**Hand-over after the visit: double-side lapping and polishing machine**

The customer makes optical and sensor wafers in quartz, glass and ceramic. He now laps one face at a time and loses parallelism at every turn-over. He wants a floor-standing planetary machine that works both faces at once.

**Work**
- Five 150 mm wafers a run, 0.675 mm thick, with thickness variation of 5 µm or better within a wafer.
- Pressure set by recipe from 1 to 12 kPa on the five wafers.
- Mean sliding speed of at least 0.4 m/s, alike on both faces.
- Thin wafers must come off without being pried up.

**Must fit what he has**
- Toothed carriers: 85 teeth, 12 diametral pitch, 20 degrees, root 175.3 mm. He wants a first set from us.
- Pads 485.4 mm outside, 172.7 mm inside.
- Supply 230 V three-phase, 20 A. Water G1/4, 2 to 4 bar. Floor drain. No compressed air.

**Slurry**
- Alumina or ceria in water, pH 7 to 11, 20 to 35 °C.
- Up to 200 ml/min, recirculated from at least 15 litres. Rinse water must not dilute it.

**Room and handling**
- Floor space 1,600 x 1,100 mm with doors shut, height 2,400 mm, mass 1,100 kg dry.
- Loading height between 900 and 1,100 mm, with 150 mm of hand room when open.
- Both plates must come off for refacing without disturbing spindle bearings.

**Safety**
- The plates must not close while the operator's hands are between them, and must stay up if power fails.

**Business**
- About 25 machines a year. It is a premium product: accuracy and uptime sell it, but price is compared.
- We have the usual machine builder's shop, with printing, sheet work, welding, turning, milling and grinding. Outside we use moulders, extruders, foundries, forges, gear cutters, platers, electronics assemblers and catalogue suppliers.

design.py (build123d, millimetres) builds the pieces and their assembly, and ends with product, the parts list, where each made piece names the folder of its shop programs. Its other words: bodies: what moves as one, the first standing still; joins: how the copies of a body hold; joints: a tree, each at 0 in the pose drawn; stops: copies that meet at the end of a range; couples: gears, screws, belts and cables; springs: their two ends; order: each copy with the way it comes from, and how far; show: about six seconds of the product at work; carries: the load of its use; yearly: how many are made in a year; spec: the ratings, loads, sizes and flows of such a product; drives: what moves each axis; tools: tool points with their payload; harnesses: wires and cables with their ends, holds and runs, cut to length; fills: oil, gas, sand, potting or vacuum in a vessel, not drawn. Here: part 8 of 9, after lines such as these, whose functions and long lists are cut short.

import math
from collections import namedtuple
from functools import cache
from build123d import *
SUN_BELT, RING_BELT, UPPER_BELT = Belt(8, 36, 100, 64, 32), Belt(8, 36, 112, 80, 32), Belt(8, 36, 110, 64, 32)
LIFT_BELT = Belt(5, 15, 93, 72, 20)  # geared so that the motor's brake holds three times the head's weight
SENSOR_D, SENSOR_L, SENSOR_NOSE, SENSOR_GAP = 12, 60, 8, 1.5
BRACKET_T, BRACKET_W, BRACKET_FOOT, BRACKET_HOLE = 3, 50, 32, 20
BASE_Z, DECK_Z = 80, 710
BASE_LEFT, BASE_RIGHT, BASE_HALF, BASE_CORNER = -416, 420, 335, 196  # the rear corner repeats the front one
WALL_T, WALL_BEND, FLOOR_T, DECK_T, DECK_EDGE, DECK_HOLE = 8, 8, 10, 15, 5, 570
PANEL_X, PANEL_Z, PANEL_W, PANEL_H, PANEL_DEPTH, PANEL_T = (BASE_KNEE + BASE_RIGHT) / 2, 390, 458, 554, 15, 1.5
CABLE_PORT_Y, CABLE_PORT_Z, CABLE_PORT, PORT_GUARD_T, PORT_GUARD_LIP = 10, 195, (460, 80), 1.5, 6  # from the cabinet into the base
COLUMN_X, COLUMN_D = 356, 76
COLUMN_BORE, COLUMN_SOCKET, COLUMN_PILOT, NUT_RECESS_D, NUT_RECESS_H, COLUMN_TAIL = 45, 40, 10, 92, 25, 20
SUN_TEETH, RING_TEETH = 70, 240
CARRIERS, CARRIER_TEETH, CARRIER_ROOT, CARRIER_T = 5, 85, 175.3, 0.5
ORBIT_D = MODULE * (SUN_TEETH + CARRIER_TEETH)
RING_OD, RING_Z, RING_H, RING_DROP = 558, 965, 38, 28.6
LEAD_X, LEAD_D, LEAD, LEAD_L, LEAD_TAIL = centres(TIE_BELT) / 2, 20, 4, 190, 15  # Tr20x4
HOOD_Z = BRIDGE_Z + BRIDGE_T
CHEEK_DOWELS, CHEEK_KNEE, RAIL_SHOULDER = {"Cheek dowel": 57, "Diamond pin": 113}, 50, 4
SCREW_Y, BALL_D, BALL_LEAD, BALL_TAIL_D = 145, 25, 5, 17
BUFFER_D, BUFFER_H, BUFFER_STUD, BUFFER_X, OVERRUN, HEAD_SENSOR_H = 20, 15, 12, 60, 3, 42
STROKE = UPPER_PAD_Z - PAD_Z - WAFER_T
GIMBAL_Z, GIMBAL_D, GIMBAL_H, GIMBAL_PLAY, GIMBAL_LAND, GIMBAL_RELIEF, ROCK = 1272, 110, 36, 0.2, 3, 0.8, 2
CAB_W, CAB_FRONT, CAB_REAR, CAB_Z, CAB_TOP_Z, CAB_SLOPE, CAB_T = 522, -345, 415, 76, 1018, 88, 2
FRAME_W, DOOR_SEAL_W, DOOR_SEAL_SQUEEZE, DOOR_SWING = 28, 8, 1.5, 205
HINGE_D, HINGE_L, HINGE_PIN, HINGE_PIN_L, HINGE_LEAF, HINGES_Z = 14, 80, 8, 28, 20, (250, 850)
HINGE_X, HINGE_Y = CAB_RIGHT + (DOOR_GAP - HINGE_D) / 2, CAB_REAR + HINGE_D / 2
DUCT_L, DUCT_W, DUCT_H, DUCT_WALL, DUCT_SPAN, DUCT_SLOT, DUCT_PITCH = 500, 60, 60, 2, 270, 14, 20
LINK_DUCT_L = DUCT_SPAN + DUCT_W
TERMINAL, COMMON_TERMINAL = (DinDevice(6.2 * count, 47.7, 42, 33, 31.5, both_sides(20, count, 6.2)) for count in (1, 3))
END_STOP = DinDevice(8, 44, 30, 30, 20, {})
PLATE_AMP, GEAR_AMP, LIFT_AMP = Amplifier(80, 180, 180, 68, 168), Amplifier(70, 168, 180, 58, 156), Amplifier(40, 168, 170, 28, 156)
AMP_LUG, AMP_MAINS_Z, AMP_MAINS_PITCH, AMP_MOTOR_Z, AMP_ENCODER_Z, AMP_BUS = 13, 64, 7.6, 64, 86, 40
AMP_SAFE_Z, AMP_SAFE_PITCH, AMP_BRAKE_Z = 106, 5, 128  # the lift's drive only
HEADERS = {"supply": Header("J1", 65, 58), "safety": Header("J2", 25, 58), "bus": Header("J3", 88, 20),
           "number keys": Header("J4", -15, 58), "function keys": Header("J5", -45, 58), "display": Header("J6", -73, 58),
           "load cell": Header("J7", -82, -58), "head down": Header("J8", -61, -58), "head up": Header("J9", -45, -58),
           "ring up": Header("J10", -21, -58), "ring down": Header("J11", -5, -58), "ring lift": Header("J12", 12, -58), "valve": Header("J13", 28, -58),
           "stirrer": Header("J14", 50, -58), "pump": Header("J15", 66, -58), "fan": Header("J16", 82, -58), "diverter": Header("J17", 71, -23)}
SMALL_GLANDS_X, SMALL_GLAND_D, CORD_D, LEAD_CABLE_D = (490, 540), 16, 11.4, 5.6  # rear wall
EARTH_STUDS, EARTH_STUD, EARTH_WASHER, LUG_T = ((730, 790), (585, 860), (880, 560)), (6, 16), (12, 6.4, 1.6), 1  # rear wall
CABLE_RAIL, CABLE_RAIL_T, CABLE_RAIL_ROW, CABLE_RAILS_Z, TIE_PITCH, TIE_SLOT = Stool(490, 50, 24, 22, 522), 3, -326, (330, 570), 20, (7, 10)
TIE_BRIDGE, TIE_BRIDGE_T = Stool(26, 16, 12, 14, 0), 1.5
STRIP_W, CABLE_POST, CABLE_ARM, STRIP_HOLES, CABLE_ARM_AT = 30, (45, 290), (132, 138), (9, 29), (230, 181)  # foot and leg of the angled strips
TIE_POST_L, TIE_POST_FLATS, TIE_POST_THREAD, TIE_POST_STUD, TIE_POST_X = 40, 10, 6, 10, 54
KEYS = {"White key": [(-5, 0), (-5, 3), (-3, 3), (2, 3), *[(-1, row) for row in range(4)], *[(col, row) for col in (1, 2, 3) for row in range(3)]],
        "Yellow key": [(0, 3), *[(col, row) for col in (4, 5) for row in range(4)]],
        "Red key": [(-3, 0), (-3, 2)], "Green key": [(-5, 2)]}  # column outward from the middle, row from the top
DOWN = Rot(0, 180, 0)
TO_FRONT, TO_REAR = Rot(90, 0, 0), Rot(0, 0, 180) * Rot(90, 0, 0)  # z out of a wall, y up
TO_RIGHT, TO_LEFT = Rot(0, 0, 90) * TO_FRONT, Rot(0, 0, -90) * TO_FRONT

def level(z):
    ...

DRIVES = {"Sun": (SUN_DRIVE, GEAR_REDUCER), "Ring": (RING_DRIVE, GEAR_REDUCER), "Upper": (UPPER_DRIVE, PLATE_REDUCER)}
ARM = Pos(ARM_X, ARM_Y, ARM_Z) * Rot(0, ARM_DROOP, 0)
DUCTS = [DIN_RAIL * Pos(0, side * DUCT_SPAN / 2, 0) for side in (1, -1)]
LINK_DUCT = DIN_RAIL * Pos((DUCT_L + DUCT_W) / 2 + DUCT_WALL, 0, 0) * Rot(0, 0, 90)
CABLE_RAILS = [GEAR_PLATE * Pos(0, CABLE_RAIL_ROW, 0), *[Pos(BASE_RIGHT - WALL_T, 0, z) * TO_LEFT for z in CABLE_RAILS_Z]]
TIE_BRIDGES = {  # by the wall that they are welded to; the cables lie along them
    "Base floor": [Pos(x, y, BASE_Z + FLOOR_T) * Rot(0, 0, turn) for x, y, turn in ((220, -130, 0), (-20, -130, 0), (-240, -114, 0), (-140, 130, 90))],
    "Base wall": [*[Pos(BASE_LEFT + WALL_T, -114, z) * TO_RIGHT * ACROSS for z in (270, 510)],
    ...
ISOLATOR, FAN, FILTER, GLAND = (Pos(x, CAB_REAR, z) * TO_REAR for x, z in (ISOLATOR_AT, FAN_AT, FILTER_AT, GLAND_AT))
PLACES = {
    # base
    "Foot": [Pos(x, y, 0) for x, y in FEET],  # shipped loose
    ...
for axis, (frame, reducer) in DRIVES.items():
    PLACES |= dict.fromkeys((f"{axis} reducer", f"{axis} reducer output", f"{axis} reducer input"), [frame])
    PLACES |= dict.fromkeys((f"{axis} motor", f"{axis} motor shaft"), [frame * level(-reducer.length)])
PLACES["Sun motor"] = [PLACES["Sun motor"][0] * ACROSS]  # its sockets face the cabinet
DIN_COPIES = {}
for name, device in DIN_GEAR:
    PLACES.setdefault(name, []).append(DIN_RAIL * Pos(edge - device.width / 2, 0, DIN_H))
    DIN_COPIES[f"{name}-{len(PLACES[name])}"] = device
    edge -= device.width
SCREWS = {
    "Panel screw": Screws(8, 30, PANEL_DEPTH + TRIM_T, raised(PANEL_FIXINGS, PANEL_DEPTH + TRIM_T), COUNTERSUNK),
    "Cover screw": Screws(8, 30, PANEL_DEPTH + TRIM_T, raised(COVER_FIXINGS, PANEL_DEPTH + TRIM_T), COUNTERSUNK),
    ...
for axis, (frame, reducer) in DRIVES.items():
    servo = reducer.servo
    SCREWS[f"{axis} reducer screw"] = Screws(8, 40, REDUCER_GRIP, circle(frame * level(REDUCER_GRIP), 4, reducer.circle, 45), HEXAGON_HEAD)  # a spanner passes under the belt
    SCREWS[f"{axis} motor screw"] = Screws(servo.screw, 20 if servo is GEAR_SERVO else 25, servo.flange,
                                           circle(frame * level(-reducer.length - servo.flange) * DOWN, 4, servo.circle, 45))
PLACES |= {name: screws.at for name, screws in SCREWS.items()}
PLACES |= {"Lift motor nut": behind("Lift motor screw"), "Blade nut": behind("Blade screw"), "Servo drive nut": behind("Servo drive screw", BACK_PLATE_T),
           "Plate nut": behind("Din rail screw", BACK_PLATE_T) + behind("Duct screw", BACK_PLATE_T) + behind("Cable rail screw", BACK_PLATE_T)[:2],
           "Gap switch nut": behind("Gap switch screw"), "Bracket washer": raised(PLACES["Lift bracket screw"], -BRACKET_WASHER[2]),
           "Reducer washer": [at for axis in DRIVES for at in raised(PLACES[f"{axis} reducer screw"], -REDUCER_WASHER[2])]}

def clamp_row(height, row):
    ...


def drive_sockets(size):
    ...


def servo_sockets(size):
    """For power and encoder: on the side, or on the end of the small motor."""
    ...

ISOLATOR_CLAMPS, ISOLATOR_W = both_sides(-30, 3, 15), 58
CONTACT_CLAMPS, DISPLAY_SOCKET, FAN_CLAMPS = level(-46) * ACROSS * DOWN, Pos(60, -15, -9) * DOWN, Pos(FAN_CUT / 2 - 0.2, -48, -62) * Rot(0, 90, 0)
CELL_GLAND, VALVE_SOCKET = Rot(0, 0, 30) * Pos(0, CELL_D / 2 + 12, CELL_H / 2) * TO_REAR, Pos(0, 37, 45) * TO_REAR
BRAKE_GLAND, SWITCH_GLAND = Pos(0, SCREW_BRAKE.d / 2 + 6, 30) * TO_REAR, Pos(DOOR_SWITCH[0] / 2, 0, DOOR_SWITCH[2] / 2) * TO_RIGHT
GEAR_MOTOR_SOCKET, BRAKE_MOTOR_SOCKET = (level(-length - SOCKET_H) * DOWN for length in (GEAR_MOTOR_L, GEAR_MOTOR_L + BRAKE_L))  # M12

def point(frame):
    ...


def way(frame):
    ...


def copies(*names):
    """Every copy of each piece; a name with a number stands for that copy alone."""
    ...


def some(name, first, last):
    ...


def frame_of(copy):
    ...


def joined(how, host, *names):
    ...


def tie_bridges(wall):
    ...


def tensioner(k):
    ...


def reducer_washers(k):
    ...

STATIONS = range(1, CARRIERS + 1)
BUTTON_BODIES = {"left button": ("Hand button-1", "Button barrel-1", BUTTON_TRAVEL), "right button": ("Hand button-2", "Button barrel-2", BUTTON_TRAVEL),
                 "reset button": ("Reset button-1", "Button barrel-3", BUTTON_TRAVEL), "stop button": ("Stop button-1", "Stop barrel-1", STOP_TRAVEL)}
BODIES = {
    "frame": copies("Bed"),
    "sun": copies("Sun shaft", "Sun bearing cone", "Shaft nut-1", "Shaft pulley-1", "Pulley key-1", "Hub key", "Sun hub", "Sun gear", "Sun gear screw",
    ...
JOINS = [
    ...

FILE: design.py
    *joined("press", "Boot collar", "Boot"), *joined("clamp", "Boot", "Upper boot clamp"),
    *[[copy, "Din rail-1", "clamp" if device is END_STOP else "snap"] for copy, device in DIN_COPIES.items()],
    *[join for wall in TIE_BRIDGES for join in joined("weld", wall, *tie_bridges(wall))],
    *joined("press", "Cabinet back", *some("Earth stud", 1, 4)), *joined("press", "Door", "Earth stud-5"),
    *joined("weld", "Door", "Weld pad"), *joined("press", "Door frame", "Door switch nut"),
    *joined("glue", "Lower plate", "Lower pad"), *joined("glue", "Upper plate", "Upper pad"), *joined("glue", "Upright stay", "Upright"),
    *joined("glue", "Door frame", "Door seal"), *joined("glue", "Side cover", "Side seal", "Corner seal"),
    *[[f"Panel seal-{k}", f"Access panel-{k}", "glue"] for k in (1, 2)],
    *joined("glue", "Deck", "Deck caulk", "Bed caulk"), *joined("glue", "Bed", "Column caulk", "Bed caulk"),
    *[[f"Column caulk-{k}", f"Column-{k}", "glue"] for k in (1, 2)],
    *joined("glue", "Cabinet shell", "Top mat", "Fascia", "Display window"), *joined("glue", "Fascia", "Keypad membrane"),
    *joined("glue", "Surround gasket", "Drain pan", "Splash ring"),
    *joined("snap", "Cabinet back", "Filter fan", "Outlet filter"),

    *[[lid, duct, "snap"] for lid, duct in zip(copies("Duct cover", "Link duct cover"), copies("Wire duct", "Link duct"))],
    *[[key, "Function board-1" if column < 0 else "Number board-1", "solder"] for name, spots in KEYS.items() for key, (column, _) in zip(copies(name), spots)],
    *joined("rests", "Tank tray", "Slurry tank"), *joined("rests", "Slurry tank", "Tank lid"),
]


# ================================================================ The product: motion
UP, BELOW, FRONT, REAR, LEFT, RIGHT = [0, 0, 1], [0, 0, -1], [0, -1, 0], [0, 1, 0], [-1, 0, 0], [1, 0, 0]
# In this recipe the carriers keep their heading as they orbit: all of a wafer laps at one speed, and it swings in and out by the pocket's offset.
RING_SHARE = SUN_TEETH / RING_TEETH
ORBIT = (SUN_TEETH + RING_TEETH * RING_SHARE) / (SUN_TEETH + RING_TEETH)
AXES = {"Sun": ("sun", "frame", "Shaft pulley-1", SUN_BELT), "Ring": ("ring", "ring lift", "Ring pulley-1", RING_BELT),
        "Upper": ("spindle", "head", "Shaft pulley-2", UPPER_BELT)}  # joint, the body that carries its drive, its pulley, its belt
DOWNFORCE, RPM = 1223, 6  # newtons; degrees a second


def joint(kind, name, on, axis=None, **more):
    """A joint on the z axis of its body's first piece."""
    body = more.pop("moves", name)
    frame = frame_of(BODIES[body][0])
    return {"name": name, "type": kind, "on": on, "moves": body, "at": point(frame), "axis": axis or way(frame)} | more


JOINTS = [
    joint("hinge", "sun", "frame"), joint("slide", "ring lift", "frame", range=[-RING_DROP, 0]), joint("hinge", "ring", "ring lift", UP),
    joint("hinge", "left lead screw", "frame"), joint("hinge", "right lead screw", "frame"),
    # The head's stroke ends on the work. For thinner work, bare or worn plates it goes 9 further, before the carriage meets its buffers.
    joint("slide", "head", "frame", range=[-STROKE, OVERRUN]), joint("hinge", "ball screw", "frame", UP), joint("hinge", "lift motor", "frame"),
    joint("hinge", "spindle", "head"), joint("hinge", "gimbal", "spindle", RIGHT, range=[-ROCK, ROCK], holds_by="load"),
    joint("hinge", "platen", "gimbal", REAR, at=[0, 0, GIMBAL_Z], range=[-ROCK, ROCK], holds_by="load"),
    *[joint("hinge", f"{axis.lower()} {stage}", on, UP) for axis, (_, on, *_) in AXES.items() for stage in ("reducer", "motor")],
    # A carrier lies loose between sun and ring gear and pushes its wafer round; here the wafer orbits and the carrier spins about it
    *[joint("hinge", f"orbit {k}", "frame", moves=f"wafer {k}", at=point(frame_of(f"Wafer-{k}") * Pos(-ORBIT_D / 2, 0, 0)), lifts_off=True) for k in STATIONS],
    *[joint("hinge", f"spin {k}", f"wafer {k}", moves=f"carrier {k}", at=point(frame_of(f"Wafer-{k}")), lifts_off=True) for k in STATIONS],
    joint("hinge", "pump", "frame"), joint("hinge", "stirrer", "frame"), joint("hinge", "fan", "frame"),
    joint("slide", "sprayer", "frame", range=[0, 70], loose=True),  # out of its holder it follows the hand, as far as its hose reaches
    joint("hinge", "door", "frame", UP, at=[HINGE_X, HINGE_Y, HINGES_Z[0]], range=[0, DOOR_SWING], lifts_off=True, after={"lower lock": 90, "upper lock": 90}),
    joint("hinge", "lower lock", "door", range=[0, 90], holds_by=["Lock barrel-1", "Lock plug-1"]),
    joint("hinge", "upper lock", "door", range=[0, 90], holds_by=["Lock barrel-2", "Lock plug-2"]),
    joint("hinge", "isolator", "frame", range=[0, 90], holds_by=["Isolator body-1", "Isolator knob-1"]),
    *[joint("slide", name, "frame", range=[-travel, 0]) for name, (_, _, travel) in BUTTON_BODIES.items()],
]

STOPS = [
    {"joint": "ring lift", "at": 0, "between": ["Guide bush-1", "Hanger-1"]},
    {"joint": "ring lift", "at": -RING_DROP, "between": ["Guide bush-1", "Stop sleeve-1"]},
    {"joint": "head", "at": OVERRUN, "between": ["Carriage-1", "Buffer-3"]}, {"joint": "head", "at": -STROKE, "between": ["Upper pad-1", "Wafer-1"]},
]

COUPLES = [
    *[couple for k, (axis, (name, _, pulley, belt)) in enumerate(AXES.items(), 1) for couple in (
        {"follows": f"{axis.lower()} reducer", "drive": name, "ratio": belt.large / belt.small,
         "between": [f"Drive pulley-{k}", pulley], "belt": f"{axis} belt-1"},
        {"follows": f"{axis.lower()} motor", "drive": f"{axis.lower()} reducer", "ratio": -DRIVES[axis][1].ratio,
         "between": [f"{axis} reducer input-1", f"{axis} reducer output-1"], "unit": True})],
    {"follows": "left lead screw", "drive": "ring lift", "ratio": -360 / LEAD, "between": ["Lead screw-1", "Lead nut-1"], "unit": True},
    {"follows": "right lead screw", "drive": "left lead screw", "between": ["Tie pulley-2", "Tie pulley-1"], "belt": "Tie belt-1"},
    {"follows": "ball screw", "drive": "head", "ratio": -360 / BALL_LEAD, "between": ["Ball screw-1", "Ball nut-1"], "unit": True},
    {"follows": "lift motor", "drive": "ball screw", "ratio": LIFT_BELT.large / LIFT_BELT.small,
     "between": ["Lift pulley-1", "Screw pulley-1"], "belt": "Lift belt-1"},
    # Sun and ring together drive the carriers, at any pair of speeds; these ratios hold while the ring turns at RING_SHARE
    *[{"follows": f"{move} {k}", "drive": "sun", "ratio": ratio, "between": [f"Carrier-{k}", "Sun gear-1"], "planet": True}
      for k in STATIONS for move, ratio in (("orbit", ORBIT), ("spin", (ORBIT - 1) * SUN_TEETH / CARRIER_TEETH))],
]

MOTORS = [
    {"joint": "sun", "by": copies("Sun motor", "Sun motor shaft"), "rated": 125, "peak": 250, "speed": 50 * RPM},
    {"joint": "ring", "by": copies("Ring motor", "Ring motor shaft"), "rated": 155, "peak": 310, "speed": 40 * RPM},
    # The upper drive's current limit keeps the gimbal's pins below their yield.
    {"joint": "spindle", "by": copies("Upper motor", "Upper motor shaft"), "rated": 215, "peak": 320, "speed": 58 * RPM},
    # The peaks of both lifts are those of their current limits: the servo drive's is the load cell's safe overload of 150%, the controller board's is 3 A.
    {"joint": "head", "by": copies("Lift motor", "Lift motor shaft"), "rated": 5000, "peak": 7500, "speed": 60, "brake": True},
    {"joint": "ring lift", "by": copies("Ring lift motor", "Ring lift motor shaft"), "rated": 2500, "peak": 3000, "speed": 4, "brake": True},
    {"joint": "pump", "by": copies("Pump", "Pump rotor"), "rated": 1, "peak": 2, "speed": 100 * RPM},
    {"joint": "stirrer", "by": copies("Stirrer motor", "Stirrer motor shaft"), "rated": 0.8, "peak": 1.6, "speed": 400 * RPM},
    {"joint": "fan", "by": copies("Filter fan", "Fan rotor"), "rated": 0.012, "peak": 0.024, "speed": 2600 * RPM},
]


# ================================================================ The product: order of assembly
REACH_Z, BEHIND_SLOPE = 220, (0, 100, -100)


def first(*names):
    return [{"put": copies(*names)}]


def put(side, travel, *names):
    return [{"put": copies(*names), "from": side, "travel": travel}]


def fit(travel, *names):
    """Brings each copy in along its own z axis: from above it, or from below if the travel is negative."""
    sides = {}
    for copy in copies(*names):
        sides.setdefault(tuple(way(frame_of(copy) if travel > 0 else frame_of(copy) * DOWN)), []).append(copy)
    return [step for side, members in sides.items() for step in put(list(side), abs(travel), *members)]


def screw(*names):
    return fit(SCREWS[copies(*names)[0].rsplit("-", 1)[0]].length + 5, *names)


def lead_in(name, *moves):
    return [{"put": copies(name), "path": [list(move) for move in moves]}]


def reach_in(travel, *names):
    """Brings copies one by one through the base's front opening, under the drives, and then along their own z axis."""
    steps = []
    for copy in copies(*names):
        start, clear = frame_of(copy).position, (frame_of(copy) * level(travel)).position
        stations = [start, clear, Vector(clear.X, clear.Y, REACH_Z), Vector(PANEL_X, 0, REACH_Z), Vector(PANEL_X, -2 * BASE_HALF, REACH_Z)]
        steps += lead_in(copy, *[b - a for a, b in zip(stations, stations[1:])])
    return steps


def from_door(move, *names):
    """Brings copies one by one through the cabinet's door."""
    return [step for copy in copies(*names) for step in lead_in(copy, move, (CAB_W + 100, 0, 0))]


def laid(name, how="threaded"):
    # Belts are slipped over their pulleys while slack, the drain hoses are bent into place, and the edge strip is pushed on round its port
    return [{"put": copies(name), "in_place": how}]


def group(name, *steps):
    return [{"group": name, "steps": sum(steps, [])}]


def drive_unit(axis):
    return group(f"{axis.lower()} drive", first(f"{axis} reducer", f"{axis} reducer output", f"{axis} reducer input"),
                 fit(-70, f"{axis} motor", f"{axis} motor shaft"), screw(f"{axis} motor screw"))


def shaft_end(k):
    return fit(20, f"End washer-{k}") + fit(20, f"Lock washer-{k}") + screw(f"End screw-{k}")


def belt_stage(axis, k):
    holder, *fixings, nut, jack = tensioner(k)
    return (group(f"tensioner {k}", first(holder), fit(10, nut), screw(jack)) + put(way(frame_of(holder)), 260, f"@tensioner {k}") + screw(*fixings)
            + fit(15, f"Drive key-{k}") + fit(60, f"Drive pulley-{k}") + shaft_end(k + 3) + laid(f"{axis} belt"))


def gear_motor_unit(name, motor, coupling, k):
    return group(name, first(f"Gear motor bracket-{k}"), fit(-30, motor, f"{motor} shaft"),
                 screw(*some("Gear motor screw", 4 * k - 3, 4 * k)), fit(80, coupling))


def sensor_unit(name, bracket, *sensors):
    return group(name, first(bracket), fit(-40, *sensors), fit(15, *[sensor.replace("-", " nut-") for sensor in sensors]))


def cover(name, panel, k, *seals):
    return group(name, first(panel), fit(-20, *some("Panel spacer", 4 * k - 3, 4 * k)), fit(-20, *seals))


BASE_ORDER = group(
    "base", first("Base floor"), put(UP, 40, "Jack boss"), put(UP, 40, "Base wall"),
    fit(20, *tie_bridges("Base floor"), *tie_bridges("Base wall")), put(RIGHT, 30, "End wall"), fit(20, "Drip edge", *tie_bridges("End wall")),
    put(UP, 620, "Jack nut"), put(UP, 700, "Jack screw"),
    put(UP, 30, "Deck"), reach_in(70, "Cable rail-3", "Cable rail-2", *some("Cable rail screw", 3, 6)),
    reach_in(70, *some("Earth washer", 6, 7), *some("Earth screw", 1, 2)),
    reach_in(10, "Rinse valve"), screw("Valve screw"), reach_in(15, "Flow regulator"), fit(50, "Water inlet"), reach_in(55, "Inlet nut"),
    fit(20, "Hose grommet"), put(UP, 100, "Sprayer holder", "Sprayer"), reach_in(40, "Sprayer nut"))

LOWER_UNIT_ORDER = group(
    "lower unit", first("Drive plate"),
    group("centre post", first("Centre post"), fit(30, "Sun bearing cup-1", "Sun bearing cone-1"), put(UP, 600, "Sun shaft"),
          fit(120, "Sun bearing cup-2", "Sun bearing cone-2"), fit(100, "Grease ring-1"), fit(100, "Shaft nut-1"), fit(15, "Grease nipple-1")),
    put(UP, 120, "@centre post"), screw("Post screw"), fit(80, "Support washer-1"), fit(20, "Pulley key-1"), fit(80, "Shaft pulley-1"), shaft_end(2),
    put(BELOW, 40, "Lead support", "Lead support bearing"), screw("Lead support screw"),
    *[group(f"jack {k}", first(f"Lead screw-{k}", f"Lead nut-{k}"), fit(15, f"Grease nipple-{k + 4}"), put(BELOW, 130, f"Tie pulley-{k}"),
            fit(15, f"Pulley set screw-{k + 2}")) + put(UP, 100, f"@jack {k}") for k in (1, 2)],
    fit(40, "Lead lock nut"), laid("Tie belt"),
    gear_motor_unit("jack drive", "Ring lift motor", "Coupling", 1), put(BELOW, 80, "@jack drive"), screw(*some("Gear bracket screw", 1, 2)),
    sensor_unit("ring sensors", "Ring sensor bracket", *copies("Ring sensor")), put(UP, 40, "@ring sensors"),
    screw("Ring sensor screw"), put(UP, 40, "Stop sleeve"),
    group("ring lift", first("Lift plate"), put(UP, 70, "Guide bush"), put(BELOW, 60, "Ring bearing outer ring", "Ring bearing inner ring"),
          screw("Ring bearing screw"),
          fit(15, "Grease nipple-2"), put(UP, 40, "Ring pulley"), screw("Ring pulley screw"), put(UP, 20, "Ring tube"), *map(screw, copies("Tube screw")),
          drive_unit("Ring"), put(BELOW, 120, "@ring drive"), fit(10, *reducer_washers(2)), screw("Ring reducer screw"), belt_stage("Ring", 2)),
    put(UP, 660, "@ring lift"), *[lead_in(copy, (0, 0, -35), (0, math.copysign(25, frame_of(copy).position.Y), 0), (frame_of(copy).position.X, 0, 0))
                                  for copy in copies("Lead nut screw")],
    put(UP, 200, "Hanger"), screw("Hanger foot screw"),
    drive_unit("Sun"), put(UP, 260, "@sun drive"), fit(10, *reducer_washers(1)), screw("Sun reducer screw"), belt_stage("Sun", 1),
    put(UP, 320, "Bed"), fit(130, "Hanger top screw"), put(UP, 100, "Column"), fit(40, "Column nut-1", "Column nut-2"), laid("Column caulk", "poured"))

WORK_ZONE_ORDER = sum([
    put(UP, 760, "Drain pan"), *[lead_in(copy, (0, 0, 52), (0, side * 70, 0), (0, 0, 700)) for copy, side in zip(copies("Tube shield"), (1, -1))],
    screw("Pan screw"), fit(30, "Drain diverter"), fit(30, "Drain barb"),
    group("ring bowl", first("Ring bowl"),
          group("wiper", first("Wiper holder"), fit(10, "Wiper blade"), fit(10, "Wiper strip"), screw("Blade screw"), fit(10, "Blade nut")),
          put(BELOW, 40, "@wiper"), screw("Wiper screw")),
    put(UP, 760, "@ring bowl"), screw("Bowl screw"),
    group("subplate", first("Lower subplate"), put(UP, 20, "Shaft seal-1"), put(UP, 30, "Plate dowel"), put(BELOW, 20, "Drip skirt"), screw("Drip skirt screw")),
    put(UP, 640, "@subplate"), fit(90, "Subplate screw"),
    put(UP, 640, "Lower plate"), fit(60, "Lower plate screw"), fit(60, "Plate plug"), put(UP, 40, "Lower pad"),
    fit(15, "Hub key"), put(UP, 80, "Sun hub"), put(UP, 50, "Sun gear"), fit(50, "Sun gear screw"),
    shaft_end(1), put(UP, 660, "Surround gasket"), put(UP, 660, "Splash ring")], [])

HEAD_ORDER = group(
    "head", first("Bridge"), put(UP, 70, "Boot collar"), fit(20, "Buffer-1", "Buffer-2"), put(UP, 20, "Tail bearing outer ring", "Tail bearing inner ring"),
    fit(20, "Earth washer-8"), screw("Earth screw-3"), put(UP, 20, "Screw brake", "Screw brake rotor"), screw("Brake screw"),
    group("gap switch", first("Gap switch bracket"), fit(-20, "Gap switch"), screw("Gap switch screw"), fit(15, "Gap switch nut")),
    put(UP, 20, "@gap switch"), screw("Gap bracket screw"),
    put(UP, 20, "Hood cleat"), screw("Cleat screw"), put(UP, 40, *CHEEK_DOWELS), put(UP, 40, "Cheek"), fit(60, "Cheek screw"), put(UP, 30, "Top dowel"),
    put(FRONT, 50, "Guide rail", "Guide block"),
    screw(*[f"Rail screw-{k + rail}" for rail in (0, 8) for k in (1, 2, 3, 6)]),
    [step | {"aside": {guide: [0, 0, shift] for guide, shift in zip(copies("Guide block"), (-120, -85) * 2)}}
     for step in screw(*[f"Rail screw-{k + rail}" for rail in (0, 8) for k in (4, 5, 7, 8)])],
    [step for copy in copies("Block nipple") for step in lead_in(copy, frame_of(copy).z_axis.direction * 15, (0, -60, 0))],
    group("carriage", first("Carriage"), fit(15, "Grease nipple-3"), put(UP, 20, "Motor shelf"), screw("Shelf screw"),
          fit(15, "Tie post-3", "Tie post-4"), put(UP, 20, "Cable arm"), screw("Cable arm screw"), fit(20, "Gap magnet"), screw("Gap magnet screw"),
          group("ball screw", first("Ball screw", "Ball nut"), fit(15, "Grease nipple-4"), fit(15, "Brake key"),
                put(UP, 300, "Load cell"), screw("Ball nut screw")),
          put(BELOW, 400, "@ball screw"), screw("Cell screw"),
          drive_unit("Upper"), put(BELOW, 360, "@upper drive"), fit(10, *reducer_washers(3)), screw("Upper reducer screw")),
    put(UP, 540, "@carriage"), screw("Block screw"),
    group("quill", first("Quill"), fit(30, "Spindle bearing cup-1", "Spindle bearing cone-1"), put(BELOW, 720, "Spindle"),
          fit(120, "Spindle bearing cup-2", "Spindle bearing cone-2"), fit(100, "Grease ring-2"), fit(100, "Shaft nut-2")),
    put(UP, 870, "@quill"), screw("Quill screw"), fit(80, "Support washer-2"), fit(20, "Pulley key-2"), fit(80, "Shaft pulley-2"),
    shaft_end(3), belt_stage("Upper", 3),
    sensor_unit("lower head sensor", "Head sensor bracket-1", "Head sensor-1"), put(LEFT, 40, "@lower head sensor"), screw(*some("Head sensor screw", 1, 2)),
    group("top plate", first("Top plate"), fit(20, "Buffer-3"),
          sensor_unit("upper head sensor", "Head sensor bracket-2", "Head sensor-2"), put(BELOW, 40, "@upper head sensor"),
          screw(*some("Head sensor screw", 3, 4))),
    put(UP, 160, "@top plate"), screw("Top plate screw"), put(UP, 110, "Screw support", "Screw support bearing"), screw("Support screw"),
    put(UP, 50, "Screw lock nut"), put(UP, 40, "Screw pulley"), fit(15, "Pulley set screw-1"),
    group("lift drive", first("Lift motor bracket"), put(BELOW, 70, "Lift motor", "Lift motor shaft"),
          screw("Lift motor screw"), fit(15, "Lift motor nut"), put(UP, 40, "Lift pulley"), fit(15, "Pulley set screw-2")),
    put(UP, 180, "@lift drive"), fit(10, "Bracket washer"), screw("Lift bracket screw"), laid("Lift belt"),
    group("boot", first("Boot"), put(UP, 30, "Upper boot clamp"), put(BELOW, 30, "Lower boot clamp")), put(BELOW, 240, "@boot"),
    group("quill cap", first("Quill cap"), put(UP, 40, "Shaft seal-2")), put(BELOW, 160, "@quill cap"), fit(40, "Quill cap screw"),
    group("feed arm", first("Feed arm"), fit(15, "Drip nozzle"), put(way(ARM * Rot(0, -90, 0)), 40, "Feed block"), fit(30, "Riser pipe"),
          fit(160, "Arm stopper"), fit(90, "Arm extension"), screw("Arm screw"), fit(10, "Arm nut"), fit(15, "Vent screw")),
    lead_in("@feed arm", (0, 0, -500)), screw("Feed block screw"), lead_in("Tube elbow-3", (0, 0, 25), (20, 300, 0)),
    fit(15, "Tie post-1", "Tie post-2"), [step for copy in copies("Cable post") for step in lead_in(copy, (0, 0, 50), (0, 300, 0))],
    fit(CABLE_POST[1] + 20, "Cable post screw"))

# The platen is laid on the lower plate and the head brought down on it; all its screws are worked from above.
PLATEN_ORDER = sum([
    lead_in("Hub cap", (0, 0, -120), (0, -500, 0)), fit(15, "Cap plug"),
    group("gimbal ring", first("Gimbal ring"), fit(40, "Gimbal bush")), lead_in("@gimbal ring", (0, 0, -50), (0, -500, 0)),
    put(RIGHT, 120, "Cross pin"), fit(30, "Cross pin screw"),
    lead_in("Gimbal housing", (0, 0, -70), (0, -500, 0)), fit(90, "Trunnion pin"), fit(90, "Pin set screw"),
    group("platen", first("Upper plate"), put(BELOW, 20, "Upper pad"), put(UP, 20, "Upper subplate"), fit(50, "Upper plate screw"),
          fit(20, "Guard standoff"), put(UP, 100, "Plate guard"), screw("Guard screw"),
          group("uprights", first("Upright-1"), fit(10, "Upright stay"), put(way(frame_of("Upright stay-1")), 20, "Upright-2")),
          group("trough", first("Slurry trough"), put(UP, 20, "@uprights"), fit(60, "Upright screw")), put(UP, 30, "@trough"),
          fit(60, "Trough screw"), fit(100, "Feed tube")),
    lead_in("@platen", (0, 0, -115), (0, -700, 0)),
    *[lead_in(copy, (0, 0, 140), (math.copysign(150, frame_of(copy).position.X), 0, 0), (0, -500, 0)) for copy in copies("Housing screw")]], [])

# The ring gear goes in as it is changed: under the raised platen, over the surround's rim.
RING_GEAR_ORDER = [step for name in ("Ring gear", "Ring gear screw") for step in lead_in(name, (0, 0, 70), (0, -700, 0))]

CABINET_ORDER = sum([
    group("cabinet", first("Cabinet back"), fit(20, *some("Earth stud", 1, 4), *tie_bridges("Cabinet back")), put(REAR, 20, "Hinge pin half"),
          group("console", first("Cabinet shell"), fit(-20, "Panel standoff"), fit(20, "Top stiffener", *tie_bridges("Cabinet shell"))),
          lead_in("@console", (0, -20, 0), (0, 0, 950)),
          group("cabinet side", first("Cabinet side"), fit(20, "Plate boss", "Side stiffener")), put(LEFT, 40, "@cabinet side"),
          group("door frame", first("Door frame"), fit(20, "Door switch nut")), put(RIGHT, 20, "@door frame"),
          fit(20, "Door switch"), screw("Door switch screw"), from_door((0, -40, 0), *some("Earth washer", 1, 3), *some("Earth nut", 1, 3)),
          from_door((0, 0, 60), "Earth washer-4", "Earth nut-4"),
          fit(20, "Fascia"), fit(20, "Display window"), fit(20, "Keypad membrane"),
          *[group(board.lower(), first(board), fit(20, *[key for key, host, _ in JOINS if host == f"{board}-1"])) + from_door(BEHIND_SLOPE, f"@{board.lower()}")
            for board in ("Function board", "Number board")],
          from_door(BEHIND_SLOPE, "Display", "Board screw"), fit(30, "Button barrel", "Hand button", "Reset button"),
          fit(20, "Stop legend"), fit(30, "Stop barrel", "Stop button"), from_door(BEHIND_SLOPE, "Button contacts", "Stop contacts"),
          from_door((0, -60, 0), "Isolator body"), fit(30, "Isolator plate", "Isolator knob"), screw("Isolator screw"),
          fit(20, "Mains gland", "Small gland"), from_door((0, -40, 0), "Gland nut", "Small gland nut")),
    put(RIGHT, 100, "@cabinet"), fit(20, "Contact washer"), screw("Cabinet screw"),
    laid("Port guard", "wound"), laid("Deck caulk", "poured"), put(UP, 20, "Top mat"),
    group("switchgear", first("Mounting plate"), fit(-20, "Controller standoff"), fit(20, "Plate nut", "Servo drive nut"),
          fit(20, "Din rail"), screw("Din rail screw"),
          *[fit(130, copy) for copy in list(DIN_COPIES)[1:-1]], put(REAR, 120, "End stop-1"), put(FRONT, 120, "End stop-2"),
          fit(70, "Wire duct"), fit(70, "Link duct"), fit(70, "Duct screw"), fit(20, "Cable rail-1"), screw(*some("Cable rail screw", 1, 2)),
          fit(70, "Upper servo drive", "Gear servo drive", "Lift servo drive"), screw("Servo drive screw"),
          fit(20, "Controller board"), screw("Controller screw")),
    put(RIGHT, 540, "@switchgear"), screw("Mounting screw"), fit(90, "Outlet filter", "Outlet mat"), fit(90, "Filter fan", "Fan rotor", "Fan mat"),
    fit(480, "Duct cover"), fit(480, "Link duct cover"),
    group("door", first("Door"), put(REAR, 20, "Hinge socket half"), fit(-30, "Weld pad"), fit(-30, "Door magnet"), screw("Magnet screw"),
          fit(-20, "Earth stud-5"), fit(40, "Earth washer-5"), fit(40, "Earth nut-5"),
          fit(40, "Lock barrel", "Lock plug"), fit(40, "Lock nut"), fit(-15, "Lock cam")),
    fit(20, "Door seal"), lead_in("@door", (0, 0, HINGE_PIN_L + 2), (0, 15, 0), (100, 0, 0))], [])

SLURRY_ORDER = sum([
    lead_in("Slurry tank", (0, 0, 30), (0, 300, 0)),
    group("tank lid", first("Tank lid"), gear_motor_unit("stirrer drive", "Stirrer motor", "Stirrer coupling", 2), put(UP, 20, "@stirrer drive"),
          screw(*some("Gear bracket screw", 3, 4)),
          put(BELOW, 70, "Stirrer"), put(UP, 20, "Pump", "Pump rotor", "Pump tube", "Pump cover"), screw("Pump screw"), put(BELOW, 60, "Suction pipe"),
          put(BELOW, 30, "Suction strainer"), lead_in("Tube union", (0, 0, 20), (0, 60, 0)), fit(70, *some("Tube elbow", 1, 2))),
    lead_in("@tank lid", (0, 0, 260), (0, 300, 0)),
    fit(40, "Drain clamp"), laid("Drain hose"), laid("Waste hose")], [])

ORDER = sum([
    first("Foot"), BASE_ORDER, put(UP, 40, "@base"), LOWER_UNIT_ORDER, put(UP, 620, "@lower unit"), reach_in(40, "Bed screw"), laid("Bed caulk", "poured"),
    WORK_ZONE_ORDER, HEAD_ORDER, put(UP, 320, "@head"), fit(40, "Column nut-3", "Column nut-4"), PLATEN_ORDER, RING_GEAR_ORDER, CABINET_ORDER,
    group("tray", first("Tank tray"), put(BELOW, 20, "Tray arm")), put(REAR, 200, "@tray"), reach_in(30, "Tray screw"),
    cover("front cover", "Access panel-1", 1, "Panel seal-1"), put(FRONT, 40, "@front cover"),
    cover("rear cover", "Access panel-2", 2, "Panel seal-2"), put(REAR, 300, "@rear cover"),
    cover("side cover", "Side cover", 3, "Side seal", "Corner seal"), put(LEFT, 220, "@side cover"),
    fit(20, "Trim washer"), screw("Panel screw"), screw("Cover screw"), SLURRY_ORDER,
    group("hood", first("Hood back"), fit(20, "Hood cover nut"), put(FRONT, 20, "Hood front"), put(UP, 20, "Hood top")),
    put(UP, 620, "@hood"), fit(20, "Hood washer"), screw("Hood screw"), fit(20, "Hood cover"), screw("Hood cover screw"),
    put(UP, 40, "Carrier"), put(UP, 40, "Wafer")], [])


# ================================================================ The product: wiring
CUTTING_LIST = {  # the free lengths of each harness, run by run
    "Mains cord": [140, 310, 310, 71, 100, 130],
    "Switchgear": [107, 89, 88, 96, 88, 89, 76, 107, 107, 107, 86, 94, 87, 94, 108, 89, 88, 95, 88, 88, 89, 88, 90, 85, 91, 90, 89, 76, 107, 115, 107,
                   86, 94, 87, 94, 118, 103, 102, 20, 20, 20, 20, 40, 60, 60, 80, 40, 40, 20, 20, 20, 40, 60, 20, 20, 40, 20, 40, 20, 20, 40, 40, 130, 232,
                   145, 120, 265, 210, 125, 190, 145, 135, 270, 295, 215],
    "Keypad": [95, 125, 65, 150, 185, 230, 175, 200, 225],
    "Bus to ring drive": [335],
    "Bus to lift drive": [170],
    "Bus to upper drive": [185],
    "Bus to sun drive": [185],
    "Sensors and ring lift": [160, 165, 160, 155, 170, 165, 350, 250, 230, 255, 250, 1255, 260, 330, 270, 240, 170, 125, 205, 155, 260, 440, 315, 320,
                              52],
    "Slurry unit and fan": [155, 150, 150, 155, 210, 290, 200, 275, 425, 250, 160, 200, 375, 195, 370, 280, 440, 230, 230, 500],
    "Suction hose": [56],
    "Pump hose": [580],
    "Slurry line": [175, 365, 245, 1575, 490, 325, 215],
    "Rinse hose": [27],
    "Sprayer hose": [150, 290, 915],
    "Door bond": [420],
    "Base bond": [300],
    "Bridge bond": [1165],
    "Sun servo": [110, 92, 310, 250, 235, 93, 105],
    "Ring servo": [110, 92, 310, 310, 93, 105],
    "Upper servo": [100, 86, 315, 255, 1272, 440, 110, 185],
    "Lift servo": [110, 92, 310, 250, 1445, 395, 96, 100, 140, 125, 355, 315],
}


def end(copy, local, by, **more):
    frame = frame_of(copy) * local
    return {"on": copy, "by": by, "at": point(frame), "out": way(frame), "row": way(frame * Rot(0, 90, 0))} | more


def ferrules(copy, local, pitch, marks):
    """A row of wires in clamps that bear these marks."""
    marks = marks.split()
    return end(copy, local, "ferrule",
               pins={mark: point(frame_of(copy) * local * Pos((k - (len(marks) - 1) / 2) * pitch, 0, 0)) for k, mark in enumerate(marks) if mark != "-"})


def clamps(copy, row, marks, shift=0):
    device = DIN_COPIES[copy]
    return ferrules(copy, Pos(shift, 0, 0) * clamp_row(device.height, device.clamps[row]), device.clamps[row].pitch, marks)


def header(name):
    return {"board": "Controller board-1", "ref": HEADERS[name].ref, "keyed": "coding pins"}


def lead(copy, local):
    return end(copy, local, "lead")


def fork(at, along):
    return {"at": list(at), "along": list(along)}


def tie(copy, local, along):
    frame = frame_of(copy) * local
    return {"tie": copy, "at": point(frame), "along": way(frame * along)}


def bridge_tie(wall, k, d):
    """Round a bundle of diameter d."""
    return tie(tie_bridges(wall)[k], level(TIE_BRIDGE.height + d / 2), TO_RIGHT)


def rail_tie(k, y, d):
    across = TIE_PITCH * round((CABLE_RAILS[k].inverse() * Pos(0, y, 0)).position.X / TIE_PITCH)
    return tie(f"Cable rail-{k + 1}", Pos(across, 0, CABLE_RAIL.height + d / 2), TO_REAR)


def strip_tie(copy, height, d, inside=False):
    return tie(copy, Pos(BRACKET_T + d / 2 if inside else -d / 2, 0, height), Location())


def post_tie(k, d, turn):
    return tie(f"Tie post-{k}", Rot(0, 0, turn) * Pos((TIE_POST_FLATS + d) / 2 + 0.8, 0, TIE_POST_L - 12), TO_REAR)


def gland_grip(copy, height):
    return {"by": copy, "at": point(frame_of(copy) * level(height)), "along": REAR}


def port(y):
    return BASE_RIGHT, y, CABLE_PORT_Z - 5


def run(*stations, **more):
    return {"via": stations} | more


def harness(name, after, ends, runs, **conductors):
    """The stations of a run are ends by name, holds, and points that the fitter leads it by."""
    holds, lengths, listed = {}, iter(CUTTING_LIST.get(name, ())), []
    for stretch in runs:
        via, points = [], []
        for station in stretch["via"]:
            if isinstance(station, (tuple, list)):
                points.append(list(station))
                continue
            if isinstance(station, dict):
                label = next((label for label, hold in holds.items() if hold == station), f"h{len(holds) + 1}")
                holds[label], station = station, label
            via += [next(lengths, 0), *points, station] if via else [station]
            points = []
        listed.append(stretch | {"via": via})
    return {"name": name, "after": after, "ends": ends, "holds": holds, "runs": listed, **conductors}


def wires(size, amps, *links):
    """Each link is 'net from to'."""
    return [[*link.split(), size, amps] for link in links]


def phases(net, start, finish, amps, marks=("L1 L2 L3",) * 2):
    return wires("4 mm2 black", amps, *[f"{net}{k} {start}.{a} {finish}.{b}" for k, (a, b) in enumerate(zip(*map(str.split, marks)), 1)])


def cable(kind, d, start, finish, amps, *cores):
    """Each core is 'net pin pin colour'."""
    return {"kind": kind, "d": d, "from": start, "to": finish, "cores": [[*core.split(), 0 if core.startswith("PE") else amps] for core in cores]}


def earth_lug(copy, out):
    """Lies on the washer of that stud or screw."""
    washer = PLACES["Earth washer"][copies("Earth stud", "Earth screw").index(copy)]
    return {"on": copy, "by": "ring M6", "at": point(washer * level(EARTH_WASHER[2])), "out": out, "row": way(washer)}


def isolator_clamps(row, marks):
    return ferrules("Isolator body-1", clamp_row(ISOLATOR_W, ISOLATOR_CLAMPS[row]), ISOLATOR_CLAMPS[row].pitch, marks)


WIRED_AFTER, EARTH, LINE, LOAD = "Filter fan-1", "4 mm2 green-yellow", "1 3 5", "2 4 6"
AMP_COPIES = {"sun": ("Gear servo drive-1", GEAR_AMP), "upper": ("Upper servo drive-1", PLATE_AMP),
              "lift": ("Lift servo drive-1", LIFT_AMP), "ring": ("Gear servo drive-2", GEAR_AMP)}
MOTOR_AMPS = {"sun": 4.5, "upper": 8.5, "lift": 2.6, "ring": 4.5}


def amp_end(axis, socket, by):
    copy, size = AMP_COPIES[axis]
    return end(copy, drive_sockets(size)[socket], by, keyed="labels")


def mains_cord():
    x, y, z = point(GLAND)
    ties = [bridge_tie("Cabinet back", k, CORD_D) for k in (0, 1)]
    ends = {"supply": {"by": "open", "at": [x, y + 160, z], "out": FRONT}, "jacket": {"by": "strip", "at": [x, ties[1]["at"][1], 750], "along": UP},
            "isolator": isolator_clamps("bottom", LINE), "earth": earth_lug("Earth stud-1", UP)}
    return harness("Mains cord", "@cabinet", ends,
                   [run("supply", gland_grip("Mains gland-1", 25), (x, y - 65, z + 55), *ties, "jacket"), run("jacket", "isolator"), run("jacket", "earth")],
                   cables=[cable("4x4 rubber cable", CORD_D, "supply", "jacket", 20, "L1 1 1 brown", "L2 2 2 black", "L3 3 3 grey", "PE 4 4 green-yellow")],
                   wires=wires("4 mm2 brown", 20, "L1 jacket.1 isolator.1") + wires("4 mm2 black", 20, "L2 jacket.2 isolator.3")
                   + wires("4 mm2 grey", 20, "L3 jacket.3 isolator.5") + wires(EARTH, 0, "PE jacket.4 earth.1"))


def ducted(places):
    """Leads each end through the nearest slot of a duct, and joins these branches along the ducts. Gives the runs, and the breakouts at the two open ends."""
    slots, runs, breakouts = [{}, {}], [], [{}, {}]
    for name, at in places.items():
        k = min((0, 1), key=lambda k: abs(DUCTS[k].position.Z - at[2]))
        u, v, w = (DUCTS[k].inverse() * Pos(*at)).position
        slots[k][name] = DUCT_PITCH * round(u / DUCT_PITCH), math.copysign(DUCT_W / 2, v), 45 if w > 45 else 28
    for duct, entries, row, ending in zip(DUCTS, slots, breakouts, (0, 1)):
        foremost = sorted(entries.values())[ending][0]
        for name, (u, v, w) in entries.items():
            breakout = row.setdefault(max(u, foremost), fork(point(duct * Pos(max(u, foremost), 0, DUCT_H / 2)), REAR))
            runs.append(run(name, point(duct * Pos(u, 1.15 * v, w)), point(duct * Pos(u, 0.6 * v, w)), breakout, dressed=True))
    upper, lower = ([row[u] for u in sorted(row)] for row in breakouts)
    corner = fork(point(LINK_DUCT * Pos(DUCT_SPAN / 2 - DUCT_W, 0, DUCT_H / 2)), UP)
    bends = [point(duct * Pos(DUCT_L / 2, 0, DUCT_H / 2)) for duct in DUCTS]
    runs += [run(*upper) | {"in": "Wire duct-1"}, run(*lower) | {"in": "Wire duct-2"}, run(upper[-1], bends[0], corner),
             run(lower[-1], bends[1], point(LINK_DUCT * Pos(DUCT_W / 2 - DUCT_SPAN / 2, 0, DUCT_H / 2)), corner) | {"in": "Link duct-1"}]
    return runs, upper[0], corner


def switchgear_wiring():
    ends = {"earth top": clamps("Earth terminal-2", "top", "1 2 3"), "earth under": clamps("Earth terminal-2", "bottom", "- - 3"),
            "Q1 line": clamps("Main breaker-1", "top", LINE), "Q1 load": clamps("Main breaker-1", "bottom", LOAD),
            "K1 line": clamps("Contactor-1", "top", LINE), "K1 load": clamps("Contactor-1", "bottom", LOAD),
            "K1 coil": clamps("Contactor-1", "coil", "A1 A2"), "K1 mirror": clamps("Contactor-1", "mirror", "21 22"),
            "X1 line": clamps("Distribution block-1", "top", "L1 L2 L3 PE"),
            **{f"X1 {axis}": clamps("Distribution block-1", f"way {k}", "L1 L2 L3 PE") for k, axis in enumerate(AMP_COPIES, 1)},
            **{axis: ferrules(copy, drive_sockets(size)["mains"], AMP_MAINS_PITCH, "L1 L2 L3 PE") for axis, (copy, size) in AMP_COPIES.items()},
            "Q2 line": clamps("Control breaker-1", "top", "1 3"), "Q2 load": clamps("Control breaker-1", "bottom", "2 4"),
            "G1 in": clamps("Power supply-1", "input", "PE N L"), "G1 out": clamps("Power supply-1", "output", "P1 - M1 M2"),
            "plus top": clamps("Common terminal-1", "top", "1 2 3"), "plus under": clamps("Common terminal-1", "bottom", "4 5 6"),
            "zero top": clamps("Common terminal-2", "top", "- 2 -"), "zero under": clamps("Common terminal-2", "bottom", "4 5 6"),
            "X2 top": clamps("Terminal-2", "top", "4 3 2 1", -TERMINAL.width / 2), "X2 under": clamps("Terminal-2", "bottom", "4 3 2 1", -TERMINAL.width / 2),
            **{f"K{k + 1} {name}": clamps(f"Safety relay-{k}", row, marks) for k, third in ((1, "--"), (2, (33, 34))) for name, row, marks in (
                ("feed", "top", f"A1 13 23 {third[0]}"), ("out", "bottom", f"A2 14 24 {third[1]}"), ("first", "first input", "S11 S12 S21 S22"),
                ("second", "second input", "S31 S32 S33 S34"))},
            "torque off": ferrules("Lift servo drive-1", drive_sockets(LIFT_AMP)["hands"], AMP_SAFE_PITCH, "1 2 3 4")}
    ends = {name.replace(" ", "_"): wired for name, wired in ends.items()}
    board = {name: point(frame_of("Controller board-1") * Pos(*HEADERS[name][1:], 0)) for name in ("supply", "safety")}
    runs, front, corner = ducted({name: wired["at"] for name, wired in ends.items()} | board)
    ends |= {name: header(name) for name in board} | {
        "isolator": isolator_clamps("top", LOAD), "stud": earth_lug("Earth stud-2", UP),
        "door": lead("Door switch-1", SWITCH_GLAND),
        "stop": ferrules("Stop contacts-1", CONTACT_CLAMPS, 8, "11 12 21 22"),
        **{name: ferrules(f"Button contacts-{k}", CONTACT_CLAMPS, 8, "13 14 21 22") for k, name in enumerate(("left", "right", "reset"), 1)}}
    rear, right, left = bridge_tie("Cabinet back", 2, 10), bridge_tie("Cabinet shell", 0, 8), bridge_tie("Cabinet shell", 1, 10)
    runs += [run("isolator", (625, 388, 955), rear), run("stud", (580, 400, 935), rear),
             run(rear, (480, 360, 958), point(LINK_DUCT * Pos(LINK_DUCT_L / 2 + 15, 0, DUCT_H / 2)), corner, cover="spiral"),
             run("right", (915, -240, 905), (890, -315, 852), right, cover="spiral"), run("reset", (896, -290, 870), right),
             run("door", (915, -250, 630), bridge_tie("Cabinet shell", 5, 5), right),
             run("stop", (631, -285, 870), left), run("left", (500, -232, 935), (595, -265, 885), (605, -312, 855), left, cover="spiral"),
             run(right, (710, -300, 850), left, (490, -300, 865), point(DUCTS[0] * Pos(-DUCT_L / 2, 0, DUCT_H / 2)), front, cover="spiral")]
    power = (phases("1L", "isolator", "Q1_line", 16, (LOAD, LINE)) + phases("2L", "Q1_load", "K1_line", 16, (LOAD, LINE))
             + phases("3L", "K1_load", "X1_line", 15, (LOAD, "L1 L2 L3"))
             + [wire for axis in AMP_COPIES
                for wire in phases("3L", f"X1_{axis}", axis, 0.75 * MOTOR_AMPS[axis]) + wires(EARTH, 0, f"PE X1_{axis}.PE {axis}.PE")]
             + wires(EARTH, 0, "PE stud.1 earth_top.3", "PE earth_top.2 X1_line.PE")
             + wires("1.5 mm2 green-yellow", 0, "PE earth_under.3 G1_in.PE", "PE>GND earth_top.1 G1_out.M2")
             + wires("4 mm2 black", 1.3, "2L1 K1_line.1 Q2_line.1", "2L2 K1_line.3 Q2_line.3")
             + wires("1.5 mm2 black", 1.3, "4L1 Q2_load.2 G1_in.L", "4L2 Q2_load.4 G1_in.N")
             + wires("1.5 mm2 blue", 9, "+24V G1_out.P1 supply.1") + wires("1.5 mm2 white", 9, "GND G1_out.M1 supply.2"))
    safety = (wires("0.75 mm2 blue", 0.5, "+24V_SAFE safety.4 plus_under.6", "+24V_SAFE plus_top.1 K2_feed.A1",
                    "+24V_SAFE plus_top.2 K2_feed.13", "+24V_SAFE plus_top.3 K2_feed.23",
                    "+24V_SAFE plus_under.4 K3_feed.A1", "+24V_SAFE plus_under.5 K3_feed.33", "COIL K2_out.14 K1_coil.A1",
                    "ENABLE K2_out.24 safety.2", "HANDS K3_out.34 safety.1")
              + wires("0.5 mm2 blue", 0.02, "TEST1 torque_off.1 K3_feed.13", "STO1 K3_out.14 torque_off.2",
                      "TEST2 torque_off.3 K3_feed.23", "STO2 K3_out.24 torque_off.4")
              + wires("0.75 mm2 white", 0.5, "GND safety.3 zero_under.6", "GND zero_under.4 K2_out.A2",
                      "GND zero_under.5 K3_out.A2", "GND zero_top.2 K1_coil.A2")
              + wires("0.5 mm2 blue", 0.05, "STOP1 K2_first.S11 stop.11", "DOOR1 stop.12 X2_under.1", "SAFE1 X2_under.2 K2_first.S12",
                      "STOP2 K2_first.S21 stop.21", "DOOR2 stop.22 X2_under.3", "SAFE2 X2_under.4 K2_first.S22",
                      "RESET1 K2_second.S33 reset.13", "RESET2 reset.14 K1_mirror.21", "RESET3 K1_mirror.22 K2_second.S34",
                      *[f"{hand.upper()}{mark} K3_{row}.S{clamp} {hand}.{mark}"
                        for hand, row, row_marks in (("left", "first", (11, 12, 21, 22)), ("right", "second", (31, 32, 33, 34)))
                        for clamp, mark in zip(row_marks, (13, 14, 21, 22))]))
    return harness("Switchgear", WIRED_AFTER, ends, runs, wires=power + safety,
                   cables=[cable("4x0.25 cable", 4.8, "door", "X2_top", 0.05, "DOOR1 1 1 black", "SAFE1 2 2 blue", "DOOR2 3 3 white", "SAFE2 4 4 brown")])

def bus_cables():
    """CAN, logic supply and torque-off, from the controller through all four drives."""
    chain = ("ring", "lift", "upper", "sun")
    sources = [header("bus"), *[amp_end(axis, "bus out", "pluggable 3.81 5") for axis in chain[:-1]]]
    cores = ("+24V_BUS 1 1 red", "GND 2 2 black", "CANL 3 3 blue", "CANH 4 4 white", "ENABLE 5 5 yellow")
    for axis, source in zip(chain, sources):
        target = amp_end(axis, "bus in", "pluggable 3.81 5")
        x, y, z = target["at"]
        bow = [(x + 65, (y + source["at"][1]) / 2, z + AMP_BUS)] if "at" in source else [(x + 10, y - 75, z + 60), (x + 65, y - 38, z + 30)]
        yield harness(f"Bus to {axis} drive", WIRED_AFTER, {"source": source, "drive": target}, [run("source", *bow, "drive")],
                      cables=[cable("5x0.5 screened cable", 6.7, "source", "drive", 1.2, *cores)])


def keypad_wiring():
    rows = [f"ROW{k}" for k in range(1, 5)]
    nets = {"function keys": rows + [f"FCOL{k}" for k in range(1, 4)], "number keys": rows + [f"NCOL{k}" for k in range(1, 7)],
            "display": ["+5V", "GND", "SCK", "MOSI", "CS", "DC", "RES", "GND"]}
    ends = {HEADERS[name].ref: header(name) for name in nets} | {
        "function keys": {"board": "Function board-1", "ref": "J1"}, "number keys": {"board": "Number board-1", "ref": "J1"},
        "display": end("Display-1", DISPLAY_SOCKET, "JST XH 8")}
    gathered, right, left = fork((485, -255, 540), FRONT), bridge_tie("Cabinet shell", 2, 6), bridge_tie("Cabinet shell", 3, 7)
    runs = [*[run(HEADERS[name].ref, gathered) for name in nets], run(gathered, bridge_tie("Cabinet shell", 4, 7), left, right, cover="braid"),
            run("function keys", (545, -288, 885), (555, -300, 820), left, cover="braid"),
            run("number keys", (831, -288, 885), (795, -308, 818), right, cover="braid"),
            run("display", (750, -255, 920), (780, -300, 825), right, cover="braid")]
    return harness("Keypad", WIRED_AFTER, ends, runs,
                   wires=[[net, f"{HEADERS[name].ref}.{k}", f"{name}.{k}", "AWG26 " + {"+5V": "red", "GND": "black"}.get(net, "grey"),
                           0.4 if net in ("+5V", "GND") else 0.01]
                          for name in nets for k, net in enumerate(nets[name], 1)])


def servo_cables(axis, size, kind, d, *stations):
    """Power and encoder cable, tied together from the drive's rail to the last station; with the lift's go those of screw brake and gap switch."""
    brake = ("BRAKE+ 5 5 red", "BRAKE- 6 6 white") * (axis == "lift")
    motor, (power, encoder) = f"{axis.title()} motor-1", servo_sockets(size)
    ends = {"power": amp_end(axis, "motor", "pluggable 5.08 6"), "feedback": amp_end(axis, "encoder", "D-sub 9"),
            "motor": end(motor, power, "M17 7"), "encoder": end(motor, encoder, "M12 8")}
    relief = rail_tie(0, ends["power"]["at"][1], LIFT_BUNDLE if brake else SERVO_BUNDLE)
    runs = [run("power", relief), run("feedback", relief), run(relief, *stations, cover="ties"), run(stations[-1], "motor"), run(stations[-1], "encoder")]
    cables = [cable(f"{kind} screened robot cable", d, "power", "motor", MOTOR_AMPS[axis], "U 1 1 brown", "V 2 2 black", "W 3 3 grey", "PE 4 4 green-yellow", *brake),
              cable("6x0.25 screened robot cable", 6.1, "feedback", "encoder", 0.15,
                    "5V 1 1 brown", "0V 2 2 white", "DATA+ 3 3 grey", "DATA- 4 4 pink", "CLOCK+ 5 5 green", "CLOCK- 6 6 yellow")]
    if brake:
        ends |= {"release": amp_end(axis, "brake", "pluggable 5.08 2"), "brake": lead("Screw brake-1", BRAKE_GLAND),
                 "bypass": amp_end(axis, "gap", "pluggable 3.81 4"), "gap": lead("Gap switch-1", SWITCH_GLAND)}
        runs += [run("release", relief), run("bypass", relief), run(stations[-1], (0, 250, 1590), "brake"), run(LIFT_TIE, (185, 275, 1570), (165, 160, 1630), "gap")]
        cables += [two_core("release", "brake", 0.85, "HOLD+", "HOLD-"),
                   cable("4x0.25 screened cable", 5.2, "bypass", "gap", 0.02, "TEST1 1 1 black", "STO1 2 2 blue", "TEST2 3 3 white", "STO2 4 4 brown")]
    return harness(f"{axis.title()} servo", WIRED_AFTER, ends, runs, cables=cables)


def up_column(side, y, x=0):
    return (side * COLUMN_X + x, y, DECK_Z - DECK_T), (side * COLUMN_X + x, y, HOOD_Z + COLUMN_TAIL + 10)


def two_core(start, finish, amps, plus, minus):
    return cable("2x0.75 cable", LEAD_CABLE_D, start, finish, amps, f"{plus} 1 1 brown", f"{minus} 2 2 blue")


def field_wiring():
    """Ring lift, limit sensors and load cell."""
    sensors = dict(zip(("ring up", "ring down", "head down", "head up"), copies("Ring sensor", "Head sensor")))
    units = {name: lead(copy, level(-SENSOR_L) * DOWN) for name, copy in sensors.items()} | {
        "ring lift": end("Ring lift motor-1", BRAKE_MOTOR_SOCKET, "M12 4"), "load cell": lead("Load cell-1", CELL_GLAND)}
    refs = {name: HEADERS[name].ref for name in units}
    relief, middle, sensor_tie = rail_tie(0, -175, 14), bridge_tie("Base floor", 1, 14), bridge_tie("Base wall", 3, 8)
    rear, hood = bridge_tie("Base floor", 3, 8), strip_tie("Cable post-2", 125, 10)
    runs = [*[run(ref, point(frame_of("Controller board-1") * Pos(HEADERS[name].x * 0.85 - 5, HEADERS[name].y - 40, 58)), relief)
              for name, ref in refs.items()],
            run(relief, port(-160), bridge_tie("Base floor", 0, 14), middle, bridge_tie("Base floor", 2, 10),
                bridge_tie("Base wall", 0, 10), bridge_tie("Base wall", 1, 10),
                *up_column(-1, -7), hood, cover="ties"),
            run(middle, (-160, -30, 108), "ring lift"), run(middle, (-120, -50, 105), rear, bridge_tie("Base wall", 2, 8), sensor_tie, cover="ties"),
            run(sensor_tie, (-115, 300, 590), "ring up"), run(sensor_tie, (-115, 295, 550), "ring down"),
            run(hood, (-258, 58, 1675), (-236, 75, 1590), "head down"), run(hood, strip_tie("Cable post-2", 275, 5), (-265, 70, 1955), "head up"),
            run(hood, (-305, 50, 1700), (-335, 110, 1685), (-335, 230, 1560), post_tie(1, 6, -90), (-130, 300, 1590),
                strip_tie("Cable post-3", 225, 6, True), (-62, 263, 1945), post_tie(4, 6, 180), "load cell")]
    cables = [cable("3x0.25 cable", 4.3, refs[name], name, 0.02, "+24V_SENSE 1 1 brown", f"{name.upper().replace(' ', '_')} 2 2 black", "GND 3 3 blue")
              for name in sensors]
    cables += [two_core(refs["ring lift"], "ring lift", 2.5, "LIFT_B", "LIFT_A"),
               cable("4x0.14 screened robot cable", 4.6, refs["load cell"], "load cell", 0.02, "EXCITE 1 1 red",
                     "CELL+ 2 2 green", "CELL- 3 3 white", "GND 4 4 black")]
    return harness("Sensors and ring lift", WIRED_AFTER, units | {ref: header(name) for name, ref in refs.items()}, runs, cables=cables)
